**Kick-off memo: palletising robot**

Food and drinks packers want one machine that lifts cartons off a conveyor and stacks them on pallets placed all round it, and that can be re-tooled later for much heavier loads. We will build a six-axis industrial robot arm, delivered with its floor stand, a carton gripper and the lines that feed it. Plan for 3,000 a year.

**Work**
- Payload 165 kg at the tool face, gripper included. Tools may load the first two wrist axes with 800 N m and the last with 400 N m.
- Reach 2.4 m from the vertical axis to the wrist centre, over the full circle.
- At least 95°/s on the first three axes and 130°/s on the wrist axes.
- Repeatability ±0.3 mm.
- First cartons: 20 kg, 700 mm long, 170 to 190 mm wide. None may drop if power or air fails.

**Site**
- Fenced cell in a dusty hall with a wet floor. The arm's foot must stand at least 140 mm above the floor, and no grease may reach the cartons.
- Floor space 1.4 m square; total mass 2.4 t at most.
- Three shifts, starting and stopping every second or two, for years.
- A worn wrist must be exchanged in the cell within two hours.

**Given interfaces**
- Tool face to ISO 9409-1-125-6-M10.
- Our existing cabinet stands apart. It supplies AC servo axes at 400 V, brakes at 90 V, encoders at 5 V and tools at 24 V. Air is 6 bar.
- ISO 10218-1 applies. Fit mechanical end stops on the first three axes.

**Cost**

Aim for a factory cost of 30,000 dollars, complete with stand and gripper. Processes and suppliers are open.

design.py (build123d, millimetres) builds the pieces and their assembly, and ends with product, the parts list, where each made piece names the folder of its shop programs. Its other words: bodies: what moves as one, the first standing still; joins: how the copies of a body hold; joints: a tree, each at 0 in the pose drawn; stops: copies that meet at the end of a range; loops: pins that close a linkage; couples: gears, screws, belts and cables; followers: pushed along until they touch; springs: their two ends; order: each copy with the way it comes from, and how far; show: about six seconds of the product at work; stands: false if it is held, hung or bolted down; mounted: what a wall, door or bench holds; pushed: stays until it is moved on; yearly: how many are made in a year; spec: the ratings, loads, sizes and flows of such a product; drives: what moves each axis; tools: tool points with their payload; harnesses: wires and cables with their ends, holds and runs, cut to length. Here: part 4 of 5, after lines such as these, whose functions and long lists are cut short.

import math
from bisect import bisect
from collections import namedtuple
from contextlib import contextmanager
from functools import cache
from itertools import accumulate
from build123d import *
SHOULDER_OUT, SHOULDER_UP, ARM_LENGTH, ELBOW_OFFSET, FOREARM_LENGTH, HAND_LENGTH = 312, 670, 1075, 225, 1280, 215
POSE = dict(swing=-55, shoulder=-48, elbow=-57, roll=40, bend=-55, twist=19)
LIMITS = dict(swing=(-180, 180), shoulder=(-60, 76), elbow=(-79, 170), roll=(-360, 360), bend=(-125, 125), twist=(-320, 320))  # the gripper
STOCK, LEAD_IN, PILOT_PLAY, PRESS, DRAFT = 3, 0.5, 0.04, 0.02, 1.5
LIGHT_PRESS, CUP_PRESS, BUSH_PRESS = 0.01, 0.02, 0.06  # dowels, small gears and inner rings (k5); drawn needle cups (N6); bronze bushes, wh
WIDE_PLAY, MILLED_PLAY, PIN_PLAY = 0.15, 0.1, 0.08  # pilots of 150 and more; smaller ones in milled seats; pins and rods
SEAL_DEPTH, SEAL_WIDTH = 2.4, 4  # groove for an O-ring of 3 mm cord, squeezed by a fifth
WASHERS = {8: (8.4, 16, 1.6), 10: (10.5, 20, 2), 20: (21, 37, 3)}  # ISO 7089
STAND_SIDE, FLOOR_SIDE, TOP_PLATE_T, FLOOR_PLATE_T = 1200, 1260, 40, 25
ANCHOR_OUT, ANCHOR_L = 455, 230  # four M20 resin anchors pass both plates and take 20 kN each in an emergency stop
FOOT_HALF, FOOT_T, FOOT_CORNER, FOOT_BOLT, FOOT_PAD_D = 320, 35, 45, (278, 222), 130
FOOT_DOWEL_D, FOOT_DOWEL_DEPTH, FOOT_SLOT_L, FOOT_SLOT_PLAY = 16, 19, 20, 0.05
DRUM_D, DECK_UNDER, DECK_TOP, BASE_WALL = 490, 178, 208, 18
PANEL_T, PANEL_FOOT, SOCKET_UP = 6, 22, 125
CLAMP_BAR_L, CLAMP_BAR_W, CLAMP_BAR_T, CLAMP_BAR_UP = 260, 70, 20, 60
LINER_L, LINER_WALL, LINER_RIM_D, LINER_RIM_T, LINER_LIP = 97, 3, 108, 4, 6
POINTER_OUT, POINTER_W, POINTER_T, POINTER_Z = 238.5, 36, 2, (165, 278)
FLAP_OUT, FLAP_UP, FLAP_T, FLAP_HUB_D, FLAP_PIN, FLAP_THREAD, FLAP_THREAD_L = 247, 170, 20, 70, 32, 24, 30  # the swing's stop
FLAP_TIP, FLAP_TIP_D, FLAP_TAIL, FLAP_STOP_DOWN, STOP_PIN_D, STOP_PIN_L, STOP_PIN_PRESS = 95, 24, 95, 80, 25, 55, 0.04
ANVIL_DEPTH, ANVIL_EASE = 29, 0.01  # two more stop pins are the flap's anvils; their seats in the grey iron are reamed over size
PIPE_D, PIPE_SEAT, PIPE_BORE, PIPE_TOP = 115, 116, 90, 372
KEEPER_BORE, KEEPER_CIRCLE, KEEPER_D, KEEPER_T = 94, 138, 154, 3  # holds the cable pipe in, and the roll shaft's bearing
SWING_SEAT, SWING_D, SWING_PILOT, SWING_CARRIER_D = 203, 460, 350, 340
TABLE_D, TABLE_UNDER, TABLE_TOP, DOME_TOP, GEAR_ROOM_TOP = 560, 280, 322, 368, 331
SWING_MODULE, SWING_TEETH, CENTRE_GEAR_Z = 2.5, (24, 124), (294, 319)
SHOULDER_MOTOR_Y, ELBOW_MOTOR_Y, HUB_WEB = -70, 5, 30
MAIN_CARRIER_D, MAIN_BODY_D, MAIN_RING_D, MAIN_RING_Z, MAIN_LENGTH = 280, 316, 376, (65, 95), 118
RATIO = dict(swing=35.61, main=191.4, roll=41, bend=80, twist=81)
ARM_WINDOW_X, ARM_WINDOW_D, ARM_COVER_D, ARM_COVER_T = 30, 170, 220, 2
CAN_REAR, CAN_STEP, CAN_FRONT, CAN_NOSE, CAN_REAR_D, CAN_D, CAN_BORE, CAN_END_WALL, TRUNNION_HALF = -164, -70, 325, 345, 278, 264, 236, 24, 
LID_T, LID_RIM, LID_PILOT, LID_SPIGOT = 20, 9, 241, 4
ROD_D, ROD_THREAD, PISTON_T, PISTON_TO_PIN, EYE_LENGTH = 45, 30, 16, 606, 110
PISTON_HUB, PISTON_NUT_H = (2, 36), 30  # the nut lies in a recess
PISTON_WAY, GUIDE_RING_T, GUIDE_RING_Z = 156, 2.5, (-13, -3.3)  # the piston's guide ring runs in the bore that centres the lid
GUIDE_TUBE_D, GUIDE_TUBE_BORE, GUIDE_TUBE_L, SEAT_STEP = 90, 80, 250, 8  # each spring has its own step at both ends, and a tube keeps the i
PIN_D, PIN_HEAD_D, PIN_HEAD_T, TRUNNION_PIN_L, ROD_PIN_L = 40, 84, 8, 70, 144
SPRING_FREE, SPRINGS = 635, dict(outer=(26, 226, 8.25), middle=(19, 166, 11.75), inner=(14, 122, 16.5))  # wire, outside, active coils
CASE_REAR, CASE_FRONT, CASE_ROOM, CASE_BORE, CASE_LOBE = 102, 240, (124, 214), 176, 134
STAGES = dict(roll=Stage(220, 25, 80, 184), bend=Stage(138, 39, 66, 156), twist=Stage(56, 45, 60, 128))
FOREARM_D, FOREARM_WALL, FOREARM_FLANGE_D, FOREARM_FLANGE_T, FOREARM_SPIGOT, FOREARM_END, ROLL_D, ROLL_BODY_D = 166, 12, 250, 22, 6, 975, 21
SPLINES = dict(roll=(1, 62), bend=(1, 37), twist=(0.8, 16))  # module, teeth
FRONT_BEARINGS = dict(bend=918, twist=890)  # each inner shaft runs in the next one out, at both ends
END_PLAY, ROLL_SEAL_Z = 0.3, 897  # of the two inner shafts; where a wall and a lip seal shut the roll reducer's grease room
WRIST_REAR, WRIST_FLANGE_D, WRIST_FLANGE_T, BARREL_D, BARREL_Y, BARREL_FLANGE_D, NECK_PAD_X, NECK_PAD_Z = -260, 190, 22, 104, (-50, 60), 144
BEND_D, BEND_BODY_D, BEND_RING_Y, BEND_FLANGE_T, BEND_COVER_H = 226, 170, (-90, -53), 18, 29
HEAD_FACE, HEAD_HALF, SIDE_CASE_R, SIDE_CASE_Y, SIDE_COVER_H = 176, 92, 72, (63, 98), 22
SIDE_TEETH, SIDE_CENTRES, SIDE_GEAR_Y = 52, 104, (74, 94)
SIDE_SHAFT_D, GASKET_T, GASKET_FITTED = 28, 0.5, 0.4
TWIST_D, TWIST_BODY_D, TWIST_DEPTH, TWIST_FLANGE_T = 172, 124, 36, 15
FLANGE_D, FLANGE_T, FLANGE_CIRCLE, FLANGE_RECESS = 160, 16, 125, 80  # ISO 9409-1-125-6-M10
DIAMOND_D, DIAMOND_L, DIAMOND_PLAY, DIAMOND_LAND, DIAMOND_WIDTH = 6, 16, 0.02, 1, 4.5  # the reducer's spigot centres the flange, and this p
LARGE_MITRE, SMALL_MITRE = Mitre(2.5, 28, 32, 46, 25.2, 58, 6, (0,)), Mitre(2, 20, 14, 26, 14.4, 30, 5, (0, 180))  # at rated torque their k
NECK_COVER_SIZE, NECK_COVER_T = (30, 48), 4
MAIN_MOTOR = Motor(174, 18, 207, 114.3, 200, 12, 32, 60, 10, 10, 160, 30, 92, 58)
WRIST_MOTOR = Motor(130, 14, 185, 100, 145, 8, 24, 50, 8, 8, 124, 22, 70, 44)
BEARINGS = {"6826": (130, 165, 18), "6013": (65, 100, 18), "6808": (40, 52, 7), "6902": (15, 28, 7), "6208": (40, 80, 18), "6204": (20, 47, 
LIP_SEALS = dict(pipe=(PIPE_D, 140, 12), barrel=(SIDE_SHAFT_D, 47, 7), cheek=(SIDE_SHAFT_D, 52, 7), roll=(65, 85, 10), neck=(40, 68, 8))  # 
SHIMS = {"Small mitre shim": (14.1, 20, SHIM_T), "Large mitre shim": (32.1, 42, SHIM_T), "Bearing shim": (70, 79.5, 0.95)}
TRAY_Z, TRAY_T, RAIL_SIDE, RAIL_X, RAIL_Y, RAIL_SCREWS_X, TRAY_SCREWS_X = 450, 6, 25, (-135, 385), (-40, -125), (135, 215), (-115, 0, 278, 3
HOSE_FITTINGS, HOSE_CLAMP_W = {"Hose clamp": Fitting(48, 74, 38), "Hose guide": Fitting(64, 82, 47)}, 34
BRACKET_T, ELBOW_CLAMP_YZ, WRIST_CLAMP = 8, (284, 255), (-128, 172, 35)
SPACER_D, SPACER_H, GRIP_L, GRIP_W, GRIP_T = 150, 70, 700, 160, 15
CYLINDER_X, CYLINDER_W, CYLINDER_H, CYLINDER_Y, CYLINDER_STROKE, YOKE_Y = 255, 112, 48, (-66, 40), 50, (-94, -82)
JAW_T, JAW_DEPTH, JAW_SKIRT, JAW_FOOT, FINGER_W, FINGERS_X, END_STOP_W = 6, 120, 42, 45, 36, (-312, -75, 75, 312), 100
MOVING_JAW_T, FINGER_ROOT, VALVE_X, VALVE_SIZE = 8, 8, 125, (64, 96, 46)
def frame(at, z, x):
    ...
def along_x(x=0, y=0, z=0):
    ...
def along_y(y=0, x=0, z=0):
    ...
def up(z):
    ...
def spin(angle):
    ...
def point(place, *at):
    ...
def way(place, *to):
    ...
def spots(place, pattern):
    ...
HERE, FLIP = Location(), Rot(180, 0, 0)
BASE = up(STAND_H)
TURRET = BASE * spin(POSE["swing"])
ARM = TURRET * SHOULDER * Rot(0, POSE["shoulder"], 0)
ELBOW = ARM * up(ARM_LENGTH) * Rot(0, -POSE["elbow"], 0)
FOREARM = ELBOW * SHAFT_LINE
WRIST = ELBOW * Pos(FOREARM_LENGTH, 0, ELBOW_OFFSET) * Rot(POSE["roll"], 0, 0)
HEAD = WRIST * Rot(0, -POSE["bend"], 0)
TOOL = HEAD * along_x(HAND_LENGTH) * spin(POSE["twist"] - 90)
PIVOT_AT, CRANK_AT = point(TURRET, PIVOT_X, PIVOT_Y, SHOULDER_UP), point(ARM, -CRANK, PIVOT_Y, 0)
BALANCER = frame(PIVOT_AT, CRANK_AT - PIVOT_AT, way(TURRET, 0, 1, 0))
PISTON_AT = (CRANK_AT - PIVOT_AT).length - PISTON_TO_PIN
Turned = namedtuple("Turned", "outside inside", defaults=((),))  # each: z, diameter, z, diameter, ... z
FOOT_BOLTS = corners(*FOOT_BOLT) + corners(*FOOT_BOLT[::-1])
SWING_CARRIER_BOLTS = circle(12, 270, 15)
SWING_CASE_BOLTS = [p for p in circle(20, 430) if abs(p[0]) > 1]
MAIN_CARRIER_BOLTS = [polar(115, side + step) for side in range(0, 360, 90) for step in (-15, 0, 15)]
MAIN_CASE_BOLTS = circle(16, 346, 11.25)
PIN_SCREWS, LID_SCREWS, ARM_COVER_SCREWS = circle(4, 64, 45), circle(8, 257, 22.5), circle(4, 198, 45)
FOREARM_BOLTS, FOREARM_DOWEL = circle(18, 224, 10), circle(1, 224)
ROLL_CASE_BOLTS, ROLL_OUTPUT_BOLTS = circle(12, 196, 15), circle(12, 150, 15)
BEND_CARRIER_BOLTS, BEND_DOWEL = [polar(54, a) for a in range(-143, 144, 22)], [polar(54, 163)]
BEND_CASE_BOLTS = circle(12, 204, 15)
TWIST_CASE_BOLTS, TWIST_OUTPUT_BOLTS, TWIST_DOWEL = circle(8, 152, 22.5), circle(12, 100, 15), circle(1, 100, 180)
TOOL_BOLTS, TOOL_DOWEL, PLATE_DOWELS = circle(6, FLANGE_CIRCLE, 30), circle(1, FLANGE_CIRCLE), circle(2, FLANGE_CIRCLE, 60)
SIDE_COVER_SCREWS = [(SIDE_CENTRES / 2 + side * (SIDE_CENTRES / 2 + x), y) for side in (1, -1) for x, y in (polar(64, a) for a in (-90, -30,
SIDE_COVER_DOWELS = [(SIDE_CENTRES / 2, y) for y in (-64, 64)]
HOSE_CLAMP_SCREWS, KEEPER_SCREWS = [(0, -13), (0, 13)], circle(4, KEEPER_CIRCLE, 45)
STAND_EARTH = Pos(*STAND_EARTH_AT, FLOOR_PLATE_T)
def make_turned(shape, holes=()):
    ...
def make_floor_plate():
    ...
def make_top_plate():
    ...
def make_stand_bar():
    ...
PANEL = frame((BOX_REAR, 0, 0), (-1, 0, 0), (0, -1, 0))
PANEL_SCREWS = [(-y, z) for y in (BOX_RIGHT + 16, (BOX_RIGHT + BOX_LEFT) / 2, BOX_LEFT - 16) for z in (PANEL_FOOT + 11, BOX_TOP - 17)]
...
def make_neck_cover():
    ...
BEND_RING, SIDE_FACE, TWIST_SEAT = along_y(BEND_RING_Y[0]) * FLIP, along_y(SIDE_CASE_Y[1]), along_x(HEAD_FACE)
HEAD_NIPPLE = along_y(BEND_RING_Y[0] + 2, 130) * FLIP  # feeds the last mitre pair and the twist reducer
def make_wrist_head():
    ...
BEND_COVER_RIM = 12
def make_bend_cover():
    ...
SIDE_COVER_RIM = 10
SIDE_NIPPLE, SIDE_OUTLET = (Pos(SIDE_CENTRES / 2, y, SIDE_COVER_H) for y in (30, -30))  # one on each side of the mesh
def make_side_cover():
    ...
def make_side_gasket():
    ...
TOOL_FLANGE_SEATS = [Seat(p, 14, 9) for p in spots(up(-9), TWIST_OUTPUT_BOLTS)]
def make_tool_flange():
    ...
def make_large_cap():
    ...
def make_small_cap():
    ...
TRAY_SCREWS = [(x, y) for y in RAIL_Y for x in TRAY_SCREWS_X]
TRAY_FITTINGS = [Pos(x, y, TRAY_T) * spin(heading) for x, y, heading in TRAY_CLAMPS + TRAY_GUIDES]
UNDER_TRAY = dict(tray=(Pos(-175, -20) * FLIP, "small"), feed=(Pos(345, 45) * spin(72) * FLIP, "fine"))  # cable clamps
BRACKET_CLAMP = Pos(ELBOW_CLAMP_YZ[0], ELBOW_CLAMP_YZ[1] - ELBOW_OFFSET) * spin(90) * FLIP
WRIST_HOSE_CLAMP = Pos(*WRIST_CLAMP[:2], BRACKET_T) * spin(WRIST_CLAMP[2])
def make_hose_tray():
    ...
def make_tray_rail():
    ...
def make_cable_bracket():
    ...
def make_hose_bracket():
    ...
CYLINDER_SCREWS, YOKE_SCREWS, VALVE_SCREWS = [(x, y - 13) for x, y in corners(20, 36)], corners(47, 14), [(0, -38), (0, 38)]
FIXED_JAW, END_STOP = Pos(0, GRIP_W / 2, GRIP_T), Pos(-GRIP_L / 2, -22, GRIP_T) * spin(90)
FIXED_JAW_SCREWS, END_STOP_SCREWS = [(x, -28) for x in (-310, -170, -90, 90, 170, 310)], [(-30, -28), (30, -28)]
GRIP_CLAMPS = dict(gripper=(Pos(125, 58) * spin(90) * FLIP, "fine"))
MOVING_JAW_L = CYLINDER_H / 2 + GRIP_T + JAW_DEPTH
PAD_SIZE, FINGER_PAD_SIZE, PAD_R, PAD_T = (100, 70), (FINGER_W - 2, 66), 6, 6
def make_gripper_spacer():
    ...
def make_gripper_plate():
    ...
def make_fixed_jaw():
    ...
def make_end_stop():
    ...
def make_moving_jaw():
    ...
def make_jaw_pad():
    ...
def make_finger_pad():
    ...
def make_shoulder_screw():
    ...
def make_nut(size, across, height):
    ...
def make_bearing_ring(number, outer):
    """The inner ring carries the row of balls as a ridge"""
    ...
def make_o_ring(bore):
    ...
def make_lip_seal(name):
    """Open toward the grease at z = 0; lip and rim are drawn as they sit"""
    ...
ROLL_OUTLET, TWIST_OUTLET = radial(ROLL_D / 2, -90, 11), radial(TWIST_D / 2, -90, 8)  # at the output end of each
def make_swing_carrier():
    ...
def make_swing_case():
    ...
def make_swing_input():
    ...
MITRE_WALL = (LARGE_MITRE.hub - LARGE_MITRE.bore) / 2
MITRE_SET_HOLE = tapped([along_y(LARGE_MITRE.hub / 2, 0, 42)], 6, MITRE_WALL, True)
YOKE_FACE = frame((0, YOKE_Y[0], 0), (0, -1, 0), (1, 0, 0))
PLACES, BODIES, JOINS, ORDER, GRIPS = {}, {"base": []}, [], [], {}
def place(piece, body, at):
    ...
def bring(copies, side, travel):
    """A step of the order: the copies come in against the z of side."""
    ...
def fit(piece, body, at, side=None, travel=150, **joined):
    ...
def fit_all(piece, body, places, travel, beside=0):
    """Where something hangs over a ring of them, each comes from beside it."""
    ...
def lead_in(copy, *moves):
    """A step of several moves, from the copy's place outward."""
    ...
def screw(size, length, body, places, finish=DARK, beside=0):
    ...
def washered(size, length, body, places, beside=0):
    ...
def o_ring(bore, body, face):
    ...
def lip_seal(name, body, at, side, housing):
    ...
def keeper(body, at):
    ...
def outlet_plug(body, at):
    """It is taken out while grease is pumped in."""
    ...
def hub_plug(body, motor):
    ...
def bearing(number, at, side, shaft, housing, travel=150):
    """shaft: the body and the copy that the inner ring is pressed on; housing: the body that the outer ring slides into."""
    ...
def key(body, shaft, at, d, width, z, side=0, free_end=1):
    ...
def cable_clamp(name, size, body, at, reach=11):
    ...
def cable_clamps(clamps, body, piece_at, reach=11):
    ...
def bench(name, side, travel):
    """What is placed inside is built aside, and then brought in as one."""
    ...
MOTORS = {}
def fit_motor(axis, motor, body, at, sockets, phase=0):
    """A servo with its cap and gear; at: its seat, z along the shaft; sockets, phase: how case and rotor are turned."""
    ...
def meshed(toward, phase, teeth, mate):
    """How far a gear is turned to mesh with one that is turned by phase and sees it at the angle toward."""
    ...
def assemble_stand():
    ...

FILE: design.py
def assemble_swing():
    below, gear = TURRET * FLIP, TURRET * spin(-90)
    with bench("swing unit", BASE, 200):
        turret = fit("Turret", "turret", TURRET)
        lip_seal("pipe", "turret", TURRET * up(GEAR_ROOM_TOP + 20), below, turret)
        fit("Stop pin", "turret", TURRET * STOP_PIN * up(-28), press=turret)
        with bench("swing reducer", below, 200):
            bring([place("Swing reducer case", "turret", TURRET), place("Swing reducer carrier", "base", BASE), place("Swing reducer input", "centre gear", gear)], BASE, 50)
            with bench("centre gear", TURRET, 150):
                centre = fit("Centre gear", "centre gear", gear)
                bearing("6826", TURRET * up(GEAR_ROOM_TOP), TURRET, ("centre gear", centre), "turret")
            screw(8, 40, "centre gear", spots(gear * up(CENTRE_GEAR_Z[1]), CENTRE_GEAR_BOLTS))
            o_ring(370, "turret", TURRET * up(TABLE_UNDER))
        screw(12, 50, "turret", spots(TURRET * up(TABLE_UNDER - 30) * FLIP, SWING_CASE_BOLTS))
        o_ring(180, "base", BASE * up(SWING_SEAT) * FLIP)
        with bench("base", below, 300):
            base = fit("Base", "base", BASE)
            for at in FLAP_STOPS:
                fit("Stop pin", "base", BASE * at * up(-ANVIL_DEPTH), travel=STOP_PIN_L, press=base)
        screw(16, 50, "base", spots(BASE * up(DECK_UNDER) * FLIP, SWING_CARRIER_BOLTS))
        with bench("pipe", below, 400):
            pipe = fit("Cable pipe", "base", BASE, press=base)
            o_ring(111, "base", BASE * up(PIPE_GROOVE + SEAL_WIDTH / 2 - 0.9) * FLIP)
        keeper("base", BASE * up(DECK_UNDER) * FLIP)
    lower, upper = (place("Pipe liner", "base", BASE * at) for at in (up(DECK_UNDER - KEEPER_T) * FLIP, up(PIPE_TOP)))
    lead_in(lower, way(below) * (LINER_L + 20), way(BASE, -550, 0, 0))
    lead_in(upper, way(BASE) * (LINER_L + 5), way(TURRET, 0, 150, 0), way(BASE) * 400)
    JOINS.extend([liner, pipe, "snap"] for liner in (lower, upper))
    screw(20, 65, "base", spots(BASE * up(FOOT_T - STOCK), FOOT_BOLTS), beside=20)
    fit("Stop flap", "stop flap", BASE * FLAP * up(0.5))
    fit("Flap screw", "base", BASE * FLAP)
    fit("Zero pointer", "base", BASE * POINTER)
    screw(4, 10, "base", spots(BASE * POINTER * up(POINTER_T), POINTER_SCREWS), "zinc steel")
    cable_clamps(TURRET_CLAMPS, "turret", TURRET)
    for at in BUFFERS:
        fit("Buffer", "turret", TURRET * at, travel=25)
    for at in TURRET_NIPPLES:
        fit("Grease nipple", "turret", TURRET * at, travel=20)
    fit("Set screw M16", "base", BASE * SWING_DRAIN, travel=30)
    hub_plug("turret", TURRET * SHOULDER_MOTOR)


def earth_point(at):
    """The washer's teeth cut through the paint."""
    fit("Earth lock washer", "base", at, travel=20)
    screw(6, 10, "base", [at * up(0.7)], "zinc steel")


def assemble_panel():
    """The arm's harness is wired and clamped to the panel on the bench. Its plugs are drawn up through the pipe as the panel goes home."""
    panel = BASE * PANEL
    with bench("panel", panel, CLAMP_BAR_L + 40):
        fit("Connector panel", "base", panel)
        fit("Clamp bar", "base", panel, panel * FLIP)
        screw(8, 25, "base", spots(panel * up(PANEL_T), CLAMP_BAR_SCREWS))
        cable_clamp("base", "large", "base", panel * BASE_CLAMP)
        for name, piece, pattern in (("power", "Panel socket", SOCKET_SCREWS), ("signal", "Panel socket", SOCKET_SCREWS), ("battery", "Battery box", BATTERY_SCREWS)):
            fit(piece, "base", panel * panel_place(name))
            screw(4, 10, "base", spots(panel * panel_place(name, PANEL_T + 5), pattern), "zinc steel")
        for name, piece in (("tool", "Tool socket"), ("air", "Air union")):
            fit(piece, "base", panel * panel_place(name))
            fit("Panel nut", "base", panel * panel_place(name, 0) * FLIP)
        earth_point(panel * EARTH_STUD)
    screw(6, 16, "base", spots(panel * up(PANEL_T), PANEL_SCREWS))
    earth_point(STAND_EARTH)
    for name in ("power", "signal"):
        fit("Hood", "base", panel * panel_place(name, PANEL_T + 28))


def assemble_arm():
    left, right = TURRET * along_y(), TURRET * along_y() * FLIP
    with bench("lower arm", left, 400):
        fit("Lower arm", "lower arm", ARM)
        fit_all("Set screw M12", "lower arm", [ARM * at for at in ARM_PLUGS], 40)
        for face, carrier, body in zip(ARM_FACES, (TURRET * SHOULDER_MOTOR, ELBOW * ELBOW_MOTOR), ("turret", "forearm")):
            case = ARM * face * FLIP * up(-MAIN_RING_Z[1])
            with bench(f"{body} reducer", right, 150):
                bring([place("Main reducer case", "lower arm", case), place("Main reducer carrier", body, carrier * up(HUB_WEB))], left, 50)
                o_ring(320, "lower arm", case * up(MAIN_RING_Z[1]))
                o_ring(180, body, carrier * up(HUB_WEB) * FLIP)
            screw(12, 35, "lower arm", spots(case * up(MAIN_RING_Z[0] + 13) * FLIP, MAIN_CASE_BOLTS))
        for window in ARM_WINDOWS:
            fit("Arm cover", "lower arm", ARM * window)
            screw(6, 12, "lower arm", spots(ARM * window * up(ARM_COVER_T), ARM_COVER_SCREWS))
        for piece, places in (("Grease nipple", ARM_NIPPLES), ("Buffer", ELBOW_BUFFERS)):
            for at in places:
                fit(piece, "lower arm", ARM * at, travel=25)
    screw(16, 55, "turret", spots(TURRET * SHOULDER_MOTOR * FLIP, MAIN_CARRIER_BOLTS))
    fit_motor("shoulder", MAIN_MOTOR, "turret", TURRET * SHOULDER_MOTOR, 90)
    fit_motor("swing", MAIN_MOTOR, "turret", TURRET * SWING_MOTOR * FLIP, 180, -90 + 180 / SWING_TEETH[0])


def assemble_balancer():
    """Off the robot the eye's shank rests on the rod bush, and the lid bears nothing. A 4 mm fork between the two frees the pins with the arm upright."""
    piston, behind = BALANCER * up(PISTON_AT), BALANCER * FLIP
    with bench("balancer", behind, 800):
        can = fit("Balancer can", "balancer", BALANCER)
        fit("Rod bush", "balancer", BALANCER * up(CAN_NOSE), press=can)
        for trunnion in TRUNNIONS:
            fit("Trunnion bush", "balancer", BALANCER * trunnion, press=can)
        for k, name in reversed(list(enumerate(SPRINGS))):  # a press pushes the piston home until the eye is on; the springs come in at their fitted length
            fit(f"{name.title()} spring", "balancer", piston * up(k * SEAT_STEP), behind, 520)
        with bench("piston rod", behind, 700):
            fit("Balancer rod", "rod", piston)
            disc = fit("Piston", "rod", piston, behind)
            fit("Guide tube", "rod", piston * up(2 * SEAT_STEP), travel=560, press=disc)
            fit("Guide ring", "rod", piston * up(GUIDE_RING_Z[0] + 0.1), behind, 40)
            fit("Piston nut", "rod", piston * up(PISTON_HUB[0]) * FLIP)
        fit("Rod eye", "rod", piston * up(PISTON_TO_PIN))
        lid = BALANCER * up(CAN_REAR) * FLIP
        fit("Balancer lid", "balancer", lid)
        screw(8, 20, "balancer", [lid * seat.place for seat in LID_SEATS])
    for piece, body, at in (*[("Trunnion pin", "turret", TURRET * ear) for ear in EARS], ("Crank pin", "lower arm", ARM * ROD_PIN)):
        fit(piece, body, at, travel=180)
        screw(6, 20, body, spots(at * up(PIN_HEAD_T), PIN_SCREWS))
        fit("Pin nipple", body, at * up(PIN_HEAD_T), travel=20)
    for name, pad in zip(("arm foot", "arm top"), ARM_PADS):
        cable_clamp(name, "medium", "lower arm", ARM * pad)


SHAFT_PHASE = dict(roll=0, bend=POSE["roll"] + 180, twist=POSE["roll"])

def assemble_forearm():
    behind, nose = FOREARM * FLIP, FOREARM * up(FOREARM_END)
    housing = fit("Elbow housing", "forearm", ELBOW, ELBOW * along_y() * FLIP, 300)
    web = ELBOW * ELBOW_MOTOR * FLIP
    fit_all("Hub washer", "forearm", spots(web, MAIN_CARRIER_BOLTS), 20)
    screw(16, 55, "forearm", spots(web * up(2.5), MAIN_CARRIER_BOLTS))
    hub_plug("forearm", ELBOW * ELBOW_MOTOR * spin(180))
    o_ring(CASE_BORE, "forearm", ELBOW * CASE_FACE)
    fit("Dowel", "forearm", ELBOW * CASE_FACE * Pos(*FOREARM_DOWEL[0], -12), press=housing)
    with bench("forearm", FOREARM, 200):
        seat, tube = "forearm", fit("Forearm", "forearm", FOREARM)
        lip_seal("roll", "forearm", FOREARM * up(ROLL_SEAL_Z + LIP_SEALS["roll"][2]) * FLIP, FOREARM, tube)
        with bench("roll reducer", FOREARM, 150):
            bring([place("Roll reducer case", "forearm", nose), place("Roll reducer output", "wrist", nose * spin(POSE["roll"])), place("Roll reducer input", "roll shaft", nose)], nose, 50)
            o_ring(160, "forearm", nose * FLIP)
        screw(8, 35, "forearm", spots(nose * up(21), ROLL_CASE_BOLTS))
        for name, number in (("roll", "6013"), ("bend", "6808"), ("twist", "6902")):
            title, body, at = name.title(), f"{name} shaft", FOREARM * spin(SHAFT_PHASE[name])
            with bench(body, behind, 900):
                shaft = fit(f"{title} shaft", body, at)
                bearing(number, at * up(WHEEL_HUBS[name][1]), behind, (body, shaft), seat)
            if name in SLEEVES:
                bearing(number, at * up(FRONT_BEARINGS[name]), at, (body, shaft), seat)
                fit(f"{title} sleeve", body, at)
            else:
                keeper("forearm", FOREARM * up(FOREARM_START) * FLIP)
            fit(f"{title} gear", body, at, behind)
            fit(f"{title} circlip", body, at * up(STAGES[name].start) * FLIP, travel=20)
            seat = body
        lip_seal("neck", "wrist", BEND_STUB_AT * up(257), FOREARM, "Roll reducer output-1")
    washered(10, 45, "forearm", spots(FOREARM * up(FLANGE_FRONT), FOREARM_BOLTS), beside=60)
    fit_motor("elbow", MAIN_MOTOR, "forearm", ELBOW * ELBOW_MOTOR, 90)
    for name, sockets in (("twist", 90), ("bend", 180), ("roll", 180)):
        stage = STAGES[name]
        fit_motor(name, WRIST_MOTOR, "forearm", ELBOW * WRIST_MOTORS[name], sockets, meshed(stage.angle, SHAFT_PHASE[name], stage.wheel, stage.pinion))
    for at in (*[ELBOW * n for n in ELBOW_NIPPLES], FOREARM * FOREARM_NIPPLE):
        fit("Grease nipple", "forearm", at, travel=20)
    for at in (ELBOW * CASE_OUTLET, nose * ROLL_OUTLET):
        outlet_plug("forearm", at)


# The wrist's shafts, each from the apex of its mitre gear outward, turned so that the teeth mesh.
HALF_TOOTH = 180 / SMALL_MITRE.teeth
BEND_STUB_AT, TWIST_STUB_AT = (WRIST * frame((0, 0, 0), (-1, 0, 0), (0, side, 0)) for side in (-1, 1))
BEND_INPUT_AT = WRIST * frame((0, 0, 0), (0, -1, 0), (-1, 0, 0)) * spin(180 / LARGE_MITRE.teeth)
CROSS_AT = WRIST * along_y() * spin(180 + HALF_TOOTH)
LAY_PHASE = meshed(0, 180 + HALF_TOOTH + POSE["bend"], SIDE_TEETH, SIDE_TEETH)
LAY_AT = HEAD * along_y(0, SIDE_CENTRES) * spin(LAY_PHASE)
TWIST_INPUT_AT = HEAD * along_x(SIDE_CENTRES) * spin(HALF_TOOTH - LAY_PHASE)


def fit_mitre(piece, body, shaft, at):
    size, seats = (LARGE_MITRE, LARGE_KEYS) if piece == "Large mitre gear" else (SMALL_MITRE, SMALL_KEYS)
    fit(piece.replace("gear", "shim"), body, at * up(size.back), at * FLIP)
    for seat in seats:
        key(body, shaft, at, *seat, free_end=-1)
    gear = fit(piece, body, at, at * FLIP, press=shaft)
    if size is LARGE_MITRE:
        fit("Set screw M6", body, at * MITRE_SET_HOLE[0].place * up(6 - MITRE_WALL), travel=40)
    else:
        fit("Mitre washer", body, toe := at * MITRE_DRAW_HOLE[0].place, travel=20)
        screw(4, 10, body, [toe * up(1.5)])
    return gear


MITRES = {}


def assemble_wrist():
    right, left, nose = WRIST * along_y() * FLIP, WRIST * along_y(), HEAD * TWIST_SEAT
    o_ring(104, "wrist", WRIST * along_x(WRIST_REAR))
    with bench("wrist", FOREARM, 200):
        body = fit("Wrist body", "wrist", WRIST)
        with bench("stubs", BEND_STUB_AT, 300):
            stub, ahead = fit("Bend stub", "bend stub", BEND_STUB_AT), BEND_STUB_AT * FLIP
            bearing("6208", BEND_STUB_AT * up(NECK_BEARINGS[0]), ahead, ("bend stub", stub), "wrist")
            bearing("6208", BEND_STUB_AT * up(NECK_BEARINGS[1]), BEND_STUB_AT, ("bend stub", stub), "wrist")
            fit("Front needle bearing", "bend stub", BEND_STUB_AT * up(STUB_NOSE), ahead, press=stub)
            MITRES["bend stub"] = fit_mitre("Large mitre gear", "bend stub", stub, BEND_STUB_AT)
            inner = fit("Twist stub", "twist stub", TWIST_STUB_AT, travel=320)
            fit("Rear needle bearing", "bend stub", BEND_STUB_AT * up(290), press=stub)
            fit("Thrust bearing", "twist stub", TWIST_STUB_AT * up(SMALL_END[-1]), ahead)
            MITRES["twist stub"] = fit_mitre("Small mitre gear", "twist stub", inner, TWIST_STUB_AT)
        fit("Bearing shim", "wrist", BEND_STUB_AT * up(NECK_BEARINGS[1] + BEARINGS["6208"][2]))
        head = fit("Wrist head", "head", HEAD, nose, 300)
        fit("Small dowel", "wrist", WRIST * BEND_SEAT * Pos(*BEND_DOWEL[0], -8), press=body)
        with bench("bend reducer", right, 150):
            parts = [place("Bend reducer case", "head", HEAD * along_y() * FLIP), place("Bend reducer carrier", "wrist", right), place("Bend reducer input", "bend input", BEND_INPUT_AT)]
            bring(parts, right, 50)
            o_ring(124, "wrist", WRIST * BEND_SEAT * FLIP)
            MITRES["bend input"] = fit_mitre("Large mitre gear", "bend input", parts[2], BEND_INPUT_AT)
        screw(10, 70, "wrist", spots(right * up(107), BEND_CARRIER_BOLTS))
        cover = HEAD * BEND_RING * up(BEND_FLANGE_T)
        o_ring(180, "head", cover)
        fit("Bend cover", "head", cover)
        washered(8, 45, "head", spots(cover * up(BEND_COVER_RIM), BEND_CASE_BOLTS))
        fit("Grease nipple", "head", cover * up(BEND_COVER_H), travel=20)
        for name, gear_body, at, seat in (("cross shaft", "cross gear", CROSS_AT, "wrist"), ("lay shaft", "lay shaft", LAY_AT, "head")):
            with bench(name, left, 150):
                shaft = fit("Side shaft", name, at)
                bearing("6204", at * up(33), right, (name, shaft), seat)
                MITRES[name] = fit_mitre("Small mitre gear", name, shaft, at)
            if at is CROSS_AT:  # this shaft crosses the open gap between body and head
                lip_seal("barrel", "wrist", at * up(BARREL_Y[1] - 8), left, body)
                lip_seal("cheek", "head", at * up(SIDE_CASE_Y[0] + 7.5) * FLIP, left, head)
            key(name, shaft, at, *SIDE_SHAFT.keys[-1])
            bearing("6907", at * up(100), left, (gear_body, fit("Side gear", gear_body, at)), "head")
        for at in spots(HEAD * SIDE_FACE * up(-9), SIDE_COVER_DOWELS):
            fit("Small dowel", "head", at, press=head)
        fit("Side gasket", "head", HEAD * SIDE_FACE)
        fit("Side cover", "head", side := HEAD * SIDE_FACE * up(GASKET_FITTED))
        screw(6, 20, "head", spots(side * up(SIDE_COVER_RIM), SIDE_COVER_SCREWS))
        fit("Grease nipple", "head", side * SIDE_NIPPLE, travel=20)
        outlet_plug("head", side * SIDE_OUTLET)
        outlet_plug("wrist", WRIST * NECK_OUTLET)
        with bench("twist reducer", nose, 150):
            parts = [place("Twist reducer case", "head", nose), place("Twist reducer output", "flange", TOOL * up(HEAD_FACE - HAND_LENGTH)), place("Twist reducer input", "twist input", TWIST_INPUT_AT)]
            bring(parts, nose, 50)
            MITRES["twist input"] = fit_mitre("Small mitre gear", "twist input", parts[2], TWIST_INPUT_AT)
            o_ring(128, "head", nose * FLIP)
        screw(8, 20, "head", spots(nose * up(TWIST_FLANGE_T - 8), TWIST_CASE_BOLTS), "zinc steel")
        fit("Grease nipple", "head", HEAD * HEAD_NIPPLE, travel=20)
        outlet_plug("head", nose * TWIST_OUTLET)
        with bench("tool flange", TOOL, 150):
            flange = fit("Tool flange", "flange", TOOL)
            fit("Diamond pin", "flange", TOOL * Pos(*TWIST_DOWEL[0], DIAMOND_L / 2 - FLANGE_T) * FLIP, press=flange)
            fit("Dowel", "flange", TOOL * Pos(*TOOL_DOWEL[0], -12), press=flange)
        screw(8, 20, "flange", [TOOL * seat.place for seat in TOOL_FLANGE_SEATS])
    screw(10, 40, "wrist", spots(WRIST * along_x(WRIST_REAR + WRIST_FLANGE_T), ROLL_OUTPUT_BOLTS), beside=100)
    fit("Neck cover", "wrist", WRIST * NECK_PADS[0], travel=30)
    screw(8, 12, "wrist", spots(WRIST * NECK_PADS[0] * up(NECK_COVER_T), NECK_SCREWS))


def hose_fitting(piece, body, at, thickness, name=None):
    copy = fit(piece, body, at, travel=60)
    screw(6, 16, body, spots(at * up(-thickness) * FLIP, HOSE_CLAMP_SCREWS))
    if name:
        GRIPS[name] = {"by": copy, "at": point(at, 0, 0, HOSE_FITTINGS[piece].height), "along": way(at, 1, 0, 0)}


def assemble_dress():
    bracket, tray, stand = ELBOW * CASE_FACE, ELBOW * up(TRAY_Z), WRIST * up(-NECK_PAD_Z - BRACKET_T)
    fit("Cable bracket", "forearm", bracket, travel=30)
    screw(8, 20, "forearm", spots(bracket * up(BRACKET_T), BRACKET_SCREWS))
    cable_clamp("bracket", "medium", "forearm", bracket * BRACKET_CLAMP, BRACKET_T)
    cable_clamps(ELBOW_CLAMPS, "forearm", ELBOW)
    fit("Junction box", "forearm", ELBOW * JUNCTION)
    screw(6, 60, "forearm", spots(ELBOW * JUNCTION * up(48), JUNCTION_SCREWS))
    fit_all("Tray rail", "forearm", [tray * Pos(0, y, -RAIL_SIDE) for y in RAIL_Y], 60)
    screw(8, 35, "forearm", [ELBOW * seat * up(RAIL_SIDE - 9) for seat in RAIL_SEATS])
    with bench("tray", tray, 100):
        fit("Hose tray", "forearm", tray)
        cable_clamps(UNDER_TRAY, "forearm", tray, TRAY_T)
        for at, name in zip(TRAY_FITTINGS, ("hose start", "hose anchor", None, None)):
            hose_fitting("Hose clamp" if name else "Hose guide", "forearm", tray * at, TRAY_T, name)
    screw(8, 20, "forearm", spots(tray * up(TRAY_T), TRAY_SCREWS))
    with bench("hose stand", stand * FLIP, 30):
        fit("Hose bracket", "wrist", stand)
        hose_fitting("Hose clamp", "wrist", stand * WRIST_HOSE_CLAMP, BRACKET_T, "hose end")
    screw(8, 16, "wrist", spots(WRIST * NECK_PADS[1] * up(BRACKET_T), NECK_SCREWS))


GRIPPER = TOOL * up(SPACER_H)
CYLINDERS = {name: GRIPPER * Pos(side * CYLINDER_X, 0, -CYLINDER_H / 2) for name, side in (("near jaw", -1), ("far jaw", 1))}
VALVE = GRIPPER * Pos(-VALVE_X, 0) * FLIP


def assemble_gripper():
    spacer = fit("Gripper spacer", "flange", TOOL)
    for at in spots(GRIPPER * up(-12), PLATE_DOWELS):
        fit("Dowel", "flange", at, press=spacer)
    with bench("gripper", TOOL, 150):
        fit("Gripper plate", "flange", GRIPPER)
        for piece, at, pattern in (("Fixed jaw", FIXED_JAW, FIXED_JAW_SCREWS), ("End stop", END_STOP, END_STOP_SCREWS)):
            fit(piece, "flange", GRIPPER * at)
            screw(8, 20, "flange", spots(GRIPPER * at * up(JAW_T), pattern))
        for x in FINGERS_X:
            fit("Finger pad", "flange", GRIPPER * FIXED_JAW * along_y(0, x, JAW_DEPTH - FINGER_PAD_SIZE[1] / 2 - 2) * FLIP, travel=20, glue="Fixed jaw-1")
        cable_clamps(GRIP_CLAMPS, "flange", GRIPPER)
        fit("Valve block", "flange", VALVE)
        screw(6, 40, "flange", spots(VALVE * up(VALVE_SIZE[2] - 18), VALVE_SCREWS))
        for name, at in CYLINDERS.items():
            bring([place("Cylinder body", "flange", at), place("Cylinder slide", name, at)], at * FLIP, 80)
            screw(6, 60, "flange", [p * FLIP for p in spots(at * up(-CYLINDER_H / 2), CYLINDER_SCREWS)])
            with bench(name, at * YOKE_FACE, 50):
                jaw = fit("Moving jaw", name, at * YOKE_FACE)
                fit("Jaw pad", name, at * YOKE_FACE * Pos(0, MOVING_JAW_L - PAD_SIZE[1] / 2 - 6) * FLIP, glue=jaw)
            screw(8, 20, name, spots(at * YOKE_FACE * up(8), YOKE_SCREWS))
    washered(10, 100, "flange", spots(GRIPPER * up(GRIP_T), TOOL_BOLTS))


for stage_of_assembly in (assemble_stand, assemble_swing, assemble_arm, assemble_balancer, assemble_forearm, assemble_wrist, assemble_dress, assemble_panel, assemble_gripper):
    stage_of_assembly()


# ================================================================ motion
def hinge(name, on, at, moves=None):
    span = {"range": [limit - POSE[name] for limit in LIMITS[name]]} if name in LIMITS else {}
    if name in STAGES:
        span["after"] = {axis: 0 for axis in POSE if axis != name}
    return {"name": name, "type": "hinge", "on": on, "moves": moves or name, "at": point(at), "axis": way(at), **span}


def couple(follows, drive, ratio, *between, **more):
    return {"follows": follows, "drive": drive, "ratio": ratio, "between": between, **more}


def drive(axis, rated, peak, speed, **more):
    return {"joint": axis, "by": [MOTORS[axis]["case"], MOTORS[axis]["rotor"]], "rated": rated, "peak": peak, "speed": speed, "brake": True, **more}


def spline_loop(name, at, z):
    module, teeth = SPLINES[name]
    return {"between": [f"{name} stub", f"{name} shaft"], "at": point(at, module * teeth / 2, 0, z), "axis": way(at)}


JOINTS = [
    hinge("swing", "base", BASE * up(242), "turret"), hinge("shoulder", "turret", TURRET * SHOULDER_MOTOR * up(90), "lower arm"),
    hinge("elbow", "lower arm", ELBOW * ELBOW_MOTOR * up(90) * FLIP, "forearm"), hinge("roll", "forearm", FOREARM * up(FOREARM_END - 20), "wrist"),
    hinge("bend", "wrist", BEND_INPUT_AT * up(85), "head"), hinge("twist", "head", HEAD * TWIST_SEAT * up(-18), "flange"),
    *[hinge(f"{axis} rotor", m["body"], m["at"] * up(-15)) for axis, m in MOTORS.items()],
    hinge("centre gear", "turret", TURRET * up(GEAR_ROOM_TOP + 9)),
    *[hinge(f"{name} shaft", "forearm", FOREARM * up(WHEEL_HUBS[name][1] + 4)) for name in STAGES],
    hinge("bend stub", "wrist", BEND_STUB_AT * up(81)), hinge("twist stub", "wrist", TWIST_STUB_AT * up(STUB_NOSE + 6)), hinge("bend input", "wrist", BEND_INPUT_AT * up(85)),
    hinge("cross shaft", "wrist", CROSS_AT * up(40)), hinge("cross gear", "head", CROSS_AT * up(105)), hinge("lay shaft", "head", LAY_AT * up(40)),
    hinge("twist input", "head", TWIST_INPUT_AT * up(55)),
    hinge("balancer", "turret", BALANCER * along_x()), {**hinge("stop flap", "base", BASE * FLAP * up(FLAP_T / 2)), "range": [-FLAP_TILT, FLAP_TILT]},
    {"name": "rod", "type": "slide", "on": "balancer", "moves": "rod", "at": point(BALANCER, 0, 0, CAN_FRONT), "axis": way(BALANCER)},
    *[{"name": name, "type": "slide", "on": "flange", "moves": name, "at": point(at), "axis": way(at, 0, -1, 0), "range": [0, CYLINDER_STROKE]} for name, at in CYLINDERS.items()]]
LOOPS = [{"between": ["rod", "lower arm"], "at": CRANK_AT, "axis": way(ARM, 0, 1, 0)},
         {"between": ["cross gear", "cross shaft"], "at": point(CROSS_AT, 11, 0, 88), "axis": way(CROSS_AT)},
         spline_loop("bend", BEND_STUB_AT, 292), spline_loop("twist", TWIST_STUB_AT, 335)]
COUPLES = [
    couple("centre gear", "swing", -RATIO["swing"], "Swing reducer input-1", "Swing reducer case-1", unit=True),
    couple("swing rotor", "centre gear", SWING_TEETH[1] / SWING_TEETH[0], MOTORS["swing"]["gear"], "Centre gear-1"),
    couple("shoulder rotor", "shoulder", -RATIO["main"], MOTORS["shoulder"]["gear"], "Main reducer case-1", unit=True),
    couple("elbow rotor", "elbow", -RATIO["main"], MOTORS["elbow"]["gear"], "Main reducer carrier-2", unit=True),
    couple("roll shaft", "roll", RATIO["roll"], "Roll reducer input-1", "Roll reducer output-1", unit=True),
    couple("bend input", "bend", -RATIO["bend"], "Bend reducer input-1", "Bend reducer case-1", unit=True),
    couple("twist input", "twist", RATIO["twist"], "Twist reducer input-1", "Twist reducer output-1", unit=True),
    *[couple(a, b, -1, MITRES[a], MITRES[b]) for a, b in (("bend stub", "bend input"), ("lay shaft", "twist input"))],
    couple("cross gear", "lay shaft", -1, "Side gear-1", "Side gear-2"),
    couple("twist stub", "cross shaft", -1, MITRES["twist stub"], MITRES["cross shaft"]),
    *[couple(f"{name} rotor", f"{name} shaft", -s.wheel / s.pinion, MOTORS[name]["gear"], f"{name.title()} gear-1") for name, s in STAGES.items()]]
# Ratings are the reducers'; each motor, through its gearing, gives more.
# Weight and payload ask up to 9.5 kN m at the shoulder. The balancer leaves 4.1 kN m at most, as the gripper counts in the 165 kg.
# The shoulder's main bearing takes 8.8 kN m of tilt in work and 17.6 in an emergency stop. At full reach the balancer puts 5.1 on it, and the swing
# brings that to 7.8 at its rated torque and to 11.8 at its peak, which the controller keeps for stops there.
DRIVES = [drive("swing", 3136, 7840, 110), drive("shoulder", 4410, 11025, 110), drive("elbow", 4410, 11025, 110), drive("roll", 1200, 3000, 150),
          drive("bend", 1200, 3000, 150, **{"with": "roll"}), drive("twist", 600, 1500, 220, **{"with": "roll"}),
          *[{"joint": name, "by": [f"Cylinder body-{k}", f"Cylinder slide-{k}"], "rated": 410, "peak": 480, "speed": 300} for k, name in enumerate(CYLINDERS, 1)]]


def reach(seconds, jaws, *angles):
    return {"move": {**{axis: angle - POSE[axis] for axis, angle in zip(POSE, angles)}, **dict.fromkeys(CYLINDERS, jaws)}, "seconds": seconds}


PICK, LIFT, DROP = (-15, 20, -5, 0, -65, 0), (-15, -5, 0, 0, -95, 0), (85, 30, -5, 0, -55, 90)
SHOW = [reach(1.5, CYLINDER_STROKE, *PICK), reach(0.4, 0, *PICK), reach(0.8, 0, *LIFT), reach(1.5, 0, *DROP), reach(0.4, CYLINDER_STROKE, *DROP), reach(1.8, 0, *POSE.values())]


# ================================================================ wiring
# The cabinet is left out. Its rails reach the base through the floor cables:
#   servo amplifier, 400 V three-phase: at rated torque 16 A to each main motor and 7.5 A to each wrist motor, for under a second 46 and 19 A;
#     it limits and fuses each axis, and two contactors cut it when a stop button is pressed or the fence is opened
#   brake unit, 90 V, 0.5 A a brake, in each motor's cable; without current the brakes hold
#   encoder supply, 5 V, 0.3 A an encoder, beside its serial pair; the four cells in the base give 6 V to keep the turn counts
#   tool supply, 24 V, 0.5 A, for two valves, two jaw switches and the pressure switch; air at 6 bar; without current the valves hold the jaws shut
TOOL_NETS = [("+24V", "brown", 0.5), ("0V", "blue", 0.5), ("NEAR VALVE", "white", 0.05), ("FAR VALVE", "green", 0.05),
             ("NEAR SWITCH", "yellow", 0.01), ("FAR SWITCH", "grey", 0.01), ("PRESSURE", "pink", 0.01)]
MOTOR_PLUGS = [("power", "M23 6", {"amps": 30, "mm2": 6}), ("signal", "M17 6", {})]
ANGLED = {"swing": {"exit": way(TURRET, 0, 0.6, 0.8)}, "shoulder": {"exit": way(TURRET, -0.75, 0.66, 0)}}
HOSE_Z, VALVE_END, CYLINDER_SIDE = TRAY_Z + TRAY_T + HOSE_FITTINGS["Hose guide"].height, VALVE_SIZE[1] / 2, CYLINDER_X - CYLINDER_W / 2


def end(on, by, at, **more):
    return {"on": on, "by": by, "at": point(at), "out": way(at), "row": way(at, 1, 0, 0), **more}


def led(place, *points):
    return [point(place, *p) for p in points]


def covered(cover, *via):
    return {"via": via, "cover": cover}


def tool_cable(start, to):
    return {"kind": "7x0.25 robot cable", "d": 6.5, "from": start, "to": to, "cores": [[net, str(k), str(k), colour, amps] for k, (net, colour, amps) in enumerate(TOOL_NETS, 1)]}


def air_hose(start, to, d=8, bore=5.5):
    return {"kind": f"black PU hose {d}x{bore}", "d": d, "from": start, "to": to}


# Each axis has six contacts in the power socket and six in the signal socket. The motors take single cores, which bend and twist best,
# inside a closed polyurethane sleeve all the way from the base clamp to their plugs.
POWER_CORES = [("U", "brown"), ("V", "black"), ("W", "grey"), ("PE", "green-yellow"), ("BRAKE+", "red"), ("BRAKE-", "white")]
SIGNAL_CORES = [("+5V", "red"), ("0V", "black"), ("DATA+", "green"), ("DATA-", "yellow"), ("BAT+", "pink"), ("BAT-", "grey")]


def axis_cores(axis, cores, loads):
    n = list(POSE).index(axis)
    return [[net if net in ("PE", "BAT+", "BAT-") else f"J{n + 1} {net}", str(6 * n + k), str(k), colour, amps] for k, ((net, colour), amps) in enumerate(zip(cores, loads), 1)]


def motor_wires(axis):
    mm2, load = (1.5, 7.5) if axis in STAGES else (6, 16)
    return [[net, f"power.{contact}", f"{axis} power.{pin}", f"{0.75 if 'BRAKE' in net else mm2} mm2 flex 600 V {colour}", amps]
            for net, contact, pin, colour, amps in axis_cores(axis, POWER_CORES, (load, load, load, 0, 0.5, 0.5))]


def encoder_cable(axis):
    return {"kind": "6x0.25 screened robot cable", "from": "signal", "to": f"{axis} signal", "cores": axis_cores(axis, SIGNAL_CORES, (0.3, 0.3, 0.02, 0.02, 0.001, 0.001))}


def on_panel(name, z):
    return BASE * PANEL * panel_place(name, PANEL_T + z) * (FLIP if z < 0 else HERE)


def on_junction(side, y):
    return ELBOW * JUNCTION * frame((40 * side, y, 24), (side, 0, 0), (0, 1, 0))


def on_gripper(at, out):
    return GRIPPER * frame(at, out, (0, 0, 1))


def grips(*names):
    return {name: GRIPS[name] for name in names}


ARM_HARNESS = {
    "name": "Arm", "after": "@panel",
    "ends": {**{name: end(f"Hood-{k}", "heavy-duty 48", on_panel(name, -14), drawn=f"Panel socket-{k}", amps=35, mm2=6, keyed="coding pins", fitted_in_place=True, after=f"Hood-{k}")
                for k, name in enumerate(("power", "signal"), 1)},
             "tool": end("Tool socket-1", "solder", on_panel("tool", -16), pitch=2),
             "air": end("Air union-1", "fitting", on_panel("air", -16)),
             **{f"{axis} {name}": end(motor["case"], plug, socket, keyed="length of its branch", **rating, **ANGLED.get(axis, {}))
                for axis, motor in MOTORS.items() for (name, plug, rating), socket in zip(MOTOR_PLUGS, motor["sockets"])},
             "junction": end("Junction box-1", "M12 8", on_junction(-1, 12)), "junction air": end("Junction box-1", "fitting", on_junction(-1, -12))},
    "holds": grips("base", "window", "table", "arm foot", "arm top", "bracket", "case", "side", "tray"),

    "runs": [
        covered("ties", "power", 260, *led(BASE, (-330, 55, 112)), "base"), covered("ties", "signal", 245, *led(BASE, (-330, 5, 112)), "base"),
        ["tool", 315, *led(BASE, (-365, -135, 115), (-290, -35, 100)), "base"], ["air", 370, *led(BASE, (-385, -190, 105), (-355, -110, 92), (-280, -20, 90)), "base"],
        covered("sleeve", "base", 575, *led(BASE, (-90, -10, 102)), *led(TURRET, (0, -22, 200), (0, -25, 380)), "window"),
        covered("sleeve", "window", 370, *led(TURRET, (-15, -62, 655), (-75, -100, 705)), "swing power"),
        ["window", 320, *led(TURRET, (-12, -56, 640), (-70, -82, 680)), "swing signal"],
        covered("sleeve", "window", 490, *led(TURRET, (25, -62, 630), (105, -100, 615), (190, -165, 535)), "shoulder power"),
        ["window", 435, *led(TURRET, (25, -66, 615), (100, -110, 600), (180, -175, 545)), "shoulder signal"],
        covered("sleeve", "base", 650, *led(BASE, (-80, 8, 100)), *led(TURRET, (5, 10, 200), (10, 18, 350), (45, 78, 425)), "table"),
        covered("sleeve", "table", 770, *led(TURRET, (175, 285, 435), (270, 325, 545), (285, 315, 700), (205, 290, 835)), "arm foot"),
        covered("sleeve", "arm foot", 442, "arm top"),
        covered("sleeve", "arm top", 780, *led(ARM, (45, 320, 920), (70, 420, 1020), (170, 410, 980), (250, 310, 985)), "bracket"),
        covered("sleeve", "bracket", 345, *led(ELBOW, (222, 262, 345), (235, 165, 402)), "case"),
        covered("sleeve", "case", 385, *led(ELBOW, (80, -5, 402), (-60, -5, 404)), "tray"),
        *[covered("sleeve", "tray", length, *led(ELBOW, *loop), name) for name, length, loop in (
            ("twist power", 355, [(-260, -30, 405), (-285, 30, 385), (-215, 74, 392)]), ("twist signal", 355, [(-250, -35, 410), (-260, 15, 402), (-195, 42, 398)]),
            ("bend power", 380, [(-265, -55, 405), (-280, -115, 350), (-205, -160, 312)]), ("bend signal", 390, [(-255, -50, 400), (-265, -105, 325), (-190, -160, 280)]),
            ("roll power", 525, [(-280, -40, 385), (-315, -100, 260), (-220, -160, 177)]), ("roll signal", 540, [(-270, -30, 380), (-300, -85, 235), (-205, -160, 145)]))],
        covered("sleeve", "case", 490, *led(ELBOW, (95, -15, 392), (72, -100, 388), (110, -172, 300)), "side"),
        covered("sleeve", "side", 585, *led(ELBOW, (135, -195, 0), (140, -205, -170), (75, -188, -255)), "elbow power"),
        ["side", 585, *led(ELBOW, (122, -195, 0), (115, -215, -170), (40, -200, -240)), "elbow signal"],
        ["side", 430, *led(ELBOW, (122, -168, 0), (105, -168, -100), (145, -170, -145)), "junction"],
        ["side", 425, *led(ELBOW, (135, -158, 0), (128, -154, -85), (170, -155, -120)), "junction air"]],
    "wires": [wire for axis in POSE for wire in motor_wires(axis)],
    "cables": [*map(encoder_cable, POSE), tool_cable("tool", "junction"), air_hose("air", "junction air", 6, 4)]}

BATTERY_LEADS = {  # to the two link bars that join the signal socket's battery contacts
    "name": "Battery",
    "ends": {"box": end("Battery box-1", "lead", on_panel("battery", -10), pitch=4), "bars": end("Panel socket-2", "ferrule", on_panel("signal", -14) * Pos(0, -34), pitch=8)},
    "runs": [covered("twisted", "box", 135, *led(BASE, (-392, -38, 142)), "bars")],
    "wires": [["BAT+", "box.1", "bars.1", "0.5 mm2 red", 0.01], ["BAT-", "box.2", "bars.2", "0.5 mm2 black", 0.01]]}

# The hose slides through the two guides, so that its loop on the tray gives what the wrist's roll takes.
# Far from the middle of roll and twist it bends tighter than its rating; it is a wearing part, unplugged at junction box and valve block.
HOSE_LOOP = [(130, 92), (-30, 30), (-185, -38), (-320, -125), (-360, -210), (-265, -285), (-140, -294), (-26, -299), (187, -292), (345, -272), (425, -252)]
HOSE_SAG = [(490, -215, 400), (535, -175, 190), (625, -160, 40), (745, -140, -10), (850, -105, 25), (940, -35, 80), (1000, 50, 160)]
DRESS_HARNESS = {
    "name": "Dress hose",
    "ends": {"junction": end("Junction box-1", "M12 8", on_junction(1, 12), keyed="pins here, sockets below"), "junction air": end("Junction box-1", "fitting", on_junction(1, -12)),
             "valve": end("Valve block-1", "M12 8", on_gripper((5 - VALVE_X, -VALVE_END, -16), (0, -1, 0))),
             "valve air": end("Valve block-1", "fitting", on_gripper((23 - VALVE_X, -VALVE_END, -16), (0, -1, 0)))},
    "holds": grips("feed", "hose start", "hose anchor", "hose end", "gripper"),
    "runs": [
        ["junction", 515, *led(ELBOW, (205, -175, 190), (285, -135, 330), (322, -45, 400)), "feed"], ["junction air", 535, *led(ELBOW, (228, -172, 180), (295, -128, 322), (326, -42, 396)), "feed"],
        covered("spiral", "feed", 320, *led(ELBOW, (385, 150, 425), (440, 192, 430), (440, 198, 487)), "hose start"),
        covered("conduit 36", "hose start", 120, "hose anchor"),
        covered("conduit 36", "hose anchor", 2960, *led(ELBOW, *[(x, y, HOSE_Z) for x, y in HOSE_LOOP], *HOSE_SAG), *led(WRIST, (-215, 112, -25)), "hose end"),
        covered("spiral", "hose end", 1300, *led(WRIST, (-30, 260, -40), (0, 360, -280)), *led(GRIPPER, (125, 200, -30)), "gripper"),
        ["gripper", 375, *led(GRIPPER, (110, -35, -25), (20, -100, -30), (-85, -122, -20)), "valve"], ["gripper", 355, *led(GRIPPER, (105, -35, -16), (20, -95, -16), (-80, -98, -16)), "valve air"]],
    "cables": [tool_cable("junction", "valve"), air_hose("junction air", "valve air")]}


def link(name, start, finish, length, route, *cables, **holds):
    """A harness of one run, from end a to end b."""
    return {"name": name, "ends": {"a": start, "b": finish}, "holds": holds, "runs": [["a", length, *route, "b"]], "cables": cables}


def taped(y, z):
    return {"by": "tape", "on": "Gripper spacer-1", "at": point(GRIPPER, 0, y, z), "along": way(GRIPPER, 1, 0, 0)}


def jaw_air(name, cylinder, valve_port, port, length, route, **holds):
    return link(f"{name} jaw air", end("Valve block-1", "fitting", on_gripper(*valve_port), pitch=8), end(cylinder, "fitting", on_gripper(*port), pitch=8),
                length, route, air_hose("a", "b", 4, 2.5), air_hose("a", "b", 4, 2.5), **holds)


def jaw_switch(name, cylinder, valve_port, port, length, route, **holds):
    cores = [[net, str(k), str(k), colour, 0.01] for k, (net, colour) in enumerate((("+24V", "brown"), ("0V", "blue"), (f"{name.upper()} SWITCH", "black")), 1)]
    return link(f"{name} jaw switch", end("Valve block-1", "M8 3", on_gripper(*valve_port), keyed="length of its lead"), end(cylinder, "lead", on_gripper(*port)),
                length, route, {"kind": "3x0.14 cable", "d": 3, "from": "a", "to": "b", "cores": cores}, **holds)


def duct(y, z=20, out=(0, 0.6, 0.8)):
    """Behind the stand, where the duct to the cabinet begins."""
    return {"by": "open", "at": (-FLOOR_SIDE / 2 - 25, y, z), "out": out}


def floor_cable(name, start, y, length, points, kind, d):
    return link(f"Floor {name}", start, duct(y), length, led(BASE, *points), {"kind": kind, "d": d, "from": "a", "to": "b"})


def earth_wire(name, screw_copy, stud, out, finish, length, points):
    ring = {**end(screw_copy, "ring M6", stud), "out": out, "row": way(stud)}
    return {**link(f"{name} earth", ring, finish, length, points), "wires": [["PE", "a.1", "b.1", "6 mm2 flex green-yellow", 0]]}


HARNESSES = [
    ARM_HARNESS, BATTERY_LEADS, DRESS_HARNESS,
    jaw_air("Near", "Cylinder body-1", ((-VALVE_X - 11, VALVE_END, -7), (0, 1, 0)), ((20 - CYLINDER_X, CYLINDER_Y[1], -7), (0, 1, 0)), 145, led(GRIPPER, (-186, 95, -7))),
    jaw_switch("Near", "Cylinder body-1", ((-VALVE_X - 22, -VALVE_END, -16), (0, -1, 0)), ((-CYLINDER_SIDE, -30, -30), (1, 0, 0)), 125, led(GRIPPER, (-165, -104, -16), (-180, -65, -22))),
    jaw_air("Far", "Cylinder body-2", ((22 - VALVE_X, VALVE_END, -16), (0, 1, 0)), ((CYLINDER_SIDE, 8, -30), (-1, 0, 0)),
            130, [point(GRIPPER, -70, 82, -22), "spacer", 225, point(GRIPPER, 115, 30, -42)], spacer=taped(78.5, -34)),
    jaw_switch("Far", "Cylinder body-2", ((5 - VALVE_X, VALVE_END, -16), (0, 1, 0)), ((CYLINDER_SIDE, 28, -40), (-1, 0, 0)),
               150, [point(GRIPPER, -92, 104, -26), "spacer", 212, point(GRIPPER, 125, 40, -48)], spacer=taped(76, -48)),
    floor_cable("power", end("Panel socket-1", "heavy-duty 48", on_panel("power", 132), drawn="Hood-1", keyed="coding pins"), -45, 380, [(-665, 55, 90), (-680, 5, -30)], "motor and brake cable", 24),
    floor_cable("signal", end("Panel socket-2", "heavy-duty 48", on_panel("signal", 132), drawn="Hood-2", keyed="coding pins"), -75, 345, [(-640, 0, 95), (-655, -30, -30)], "screened encoder cable", 12),
    floor_cable("tool", end("Tool socket-1", "M12 8", on_panel("tool", 24)), -100, 355, [(-570, -130, 85), (-635, -85, -40)], "7x0.25 cable", 6.5),
    earth_wire("Robot", "Screw M6x10-1", BASE * PANEL * EARTH_STUD, (0, -1, 0), duct(-120), 430, led(BASE, (-490, -225, 40), (-610, -170, 15), (-650, -115, -60))),
    earth_wire("Stand", "Screw M6x10-2", STAND_EARTH, (-0.6, -0.8, 0), duct(-20, 6, (0, 1, 0)), 155, [(-655, 55, 19)]),
    floor_cable("air", end("Air union-1", "fitting", on_panel("air", 24)), -140, 400, [(-560, -215, 85), (-640, -140, -30)], "black PU hose 8x5.5", 8)]


def copies(name, piece):
    return [at * piece for at in PLACES[name]]


if __name__ == "__main__":
    assembly = Compound(children=[
        *copies("Floor plate", make_floor_plate()),  # Floor plate
        *copies("Stand bar", make_stand_bar()),  # Stand bar
        *copies("Top plate", make_top_plate()),  # Top plate
        *copies("Turret", make_turret()),  # Turret
        *copies("Centre gear", make_centre_gear()),  # Centre gear
        *copies("Base", make_base()),  # Base
        *copies("Cable pipe", make_cable_pipe()),  # Cable pipe
        *copies("Keeper ring", make_keeper_ring()),  # Keeper ring
        *copies("Connector panel", make_connector_panel()),  # Connector panel
        *copies("Lower arm", make_lower_arm()),  # Lower arm
        *copies("Arm cover", make_arm_cover()),  # Arm cover
        *copies("Large cap", make_large_cap()),  # Large cap
        *copies("Swing pinion", make_swing_pinion()),  # Swing pinion
        *copies("Balancer can", make_balancer_can()),  # Balancer can
        *copies("Outer spring", make_outer_spring()),  # Outer spring
        *copies("Middle spring", make_middle_spring()),  # Middle spring
        *copies("Inner spring", make_inner_spring()),  # Inner spring
        *copies("Balancer rod", make_balancer_rod()),  # Balancer rod
        *copies("Piston", make_piston()),  # Piston
        *copies("Balancer lid", make_balancer_lid()),  # Balancer lid
        *copies("Trunnion pin", make_trunnion_pin()),  # Trunnion pin
        *copies("Crank pin", make_crank_pin()),  # Crank pin
        *copies("Elbow housing", make_elbow_housing()),  # Elbow housing
        *copies("Forearm", make_forearm()),  # Forearm
        *copies("Roll shaft", make_roll_shaft()),  # Roll shaft
        *copies("Roll gear", make_roll_gear()),  # Roll gear
        *copies("Bend shaft", make_bend_shaft()),  # Bend shaft
        *copies("Bend sleeve", make_bend_sleeve()),  # Bend sleeve
        *copies("Bend gear", make_bend_gear()),  # Bend gear
        *copies("Twist shaft", make_twist_shaft()),  # Twist shaft
        *copies("Twist sleeve", make_twist_sleeve()),  # Twist sleeve
        *copies("Twist gear", make_twist_gear()),  # Twist gear
        *copies("Small cap", make_small_cap()),  # Small cap
        *copies("Twist pinion", make_twist_pinion()),  # Twist pinion
        *copies("Bend pinion", make_bend_pinion()),  # Bend pinion
        *copies("Roll pinion", make_roll_pinion()),  # Roll pinion
        *copies("Wrist body", make_wrist_body()),  # Wrist body
        *copies("Bend stub", make_bend_stub()),  # Bend stub
        *copies("Twist stub", make_twist_stub()),  # Twist stub
        *copies("Wrist head", make_wrist_head()),  # Wrist head
        *copies("Bend cover", make_bend_cover()),  # Bend cover
        *copies("Side shaft", make_side_shaft()),  # Side shaft
        *copies("Side gear", make_side_gear()),  # Side gear
        *copies("Side gasket", make_side_gasket()),  # Side gasket
        *copies("Side cover", make_side_cover()),  # Side cover
        *copies("Tool flange", make_tool_flange()),  # Tool flange
        *copies("Cable bracket", make_cable_bracket()),  # Cable bracket
        *copies("Tray rail", make_tray_rail()),  # Tray rail
        *copies("Hose tray", make_hose_tray()),  # Hose tray
        *copies("Hose bracket", make_hose_bracket()),  # Hose bracket
        *copies("Gripper spacer", make_gripper_spacer()),  # Gripper spacer
        *copies("Gripper plate", make_gripper_plate()),  # Gripper plate
        *copies("Fixed jaw", make_fixed_jaw()),  # Fixed jaw
        *copies("End stop", make_end_stop()),  # End stop
        *copies("Moving jaw", make_moving_jaw()),  # Moving jaw
        *copies("Jaw pad", make_jaw_pad()),  # Jaw pad
        *copies("Finger pad", make_finger_pad()),  # Finger pad
        *copies("Stop flap", make_stop_flap()),  # Stop flap
        *copies("Zero pointer", make_zero_pointer()),  # Zero pointer
        *copies("Clamp bar", make_clamp_bar()),  # Clamp bar
        *copies("Pipe liner", make_pipe_liner()),  # Pipe liner
        *copies("Guide tube", make_guide_tube()),  # Guide tube
        *copies("Neck cover", make_neck_cover()),  # Neck cover
        *copies("Anchor nut", make_nut(20, 30, 18)),  # Anchor nut
        *copies("Anchor rod", make_turned(Turned((-ANCHOR_L, 20, 0)))),  # Anchor rod
        *copies("Washer M8", make_ring(*WASHERS[8])),  # Washer M8
        *copies("Washer M10", make_ring(*WASHERS[10])),  # Washer M10
        *copies("Washer M20", make_ring(*WASHERS[20])),  # Washer M20
        *copies("Large dowel", make_turned(Turned((0, FOOT_DOWEL_D + LIGHT_PRESS, 40)))),  # Large dowel
        *copies("Stop pin", make_turned(Turned((0, STOP_PIN_D + STOP_PIN_PRESS, STOP_PIN_L)))),  # Stop pin
        *copies("Flap screw", make_shoulder_screw()),  # Flap screw
        *copies("Guide ring", make_ring(LID_PILOT - 2 * GUIDE_RING_T, LID_PILOT - WIDE_PLAY, 9.5)),  # Guide ring
        *copies("Small mitre shim", make_ring(*SHIMS["Small mitre shim"])),  # Small mitre shim
        *copies("Large mitre shim", make_ring(*SHIMS["Large mitre shim"])),  # Large mitre shim
        *copies("Bearing shim", make_ring(*SHIMS["Bearing shim"])),  # Bearing shim
        *copies("Roll seal", make_lip_seal("roll")),  # Roll seal
        *copies("Neck seal", make_lip_seal("neck")),  # Neck seal
        *copies("Pipe seal", make_lip_seal("pipe")),  # Pipe seal
        *copies("Swing reducer case", make_swing_case()),  # Swing reducer case
        *copies("Swing reducer carrier", make_swing_carrier()),  # Swing reducer carrier
        *copies("Swing reducer input", make_swing_input()),  # Swing reducer input
        *copies("Bearing 6826 inner", make_bearing_ring("6826", False)),  # Bearing 6826 inner
        *copies("Bearing 6826 outer", make_bearing_ring("6826", True)),  # Bearing 6826 outer
        *copies("O ring 370", make_o_ring(370)),  # O ring 370
        *copies("O ring 180", make_o_ring(180)),  # O ring 180
        *copies("O ring 111", make_o_ring(111)),  # O ring 111
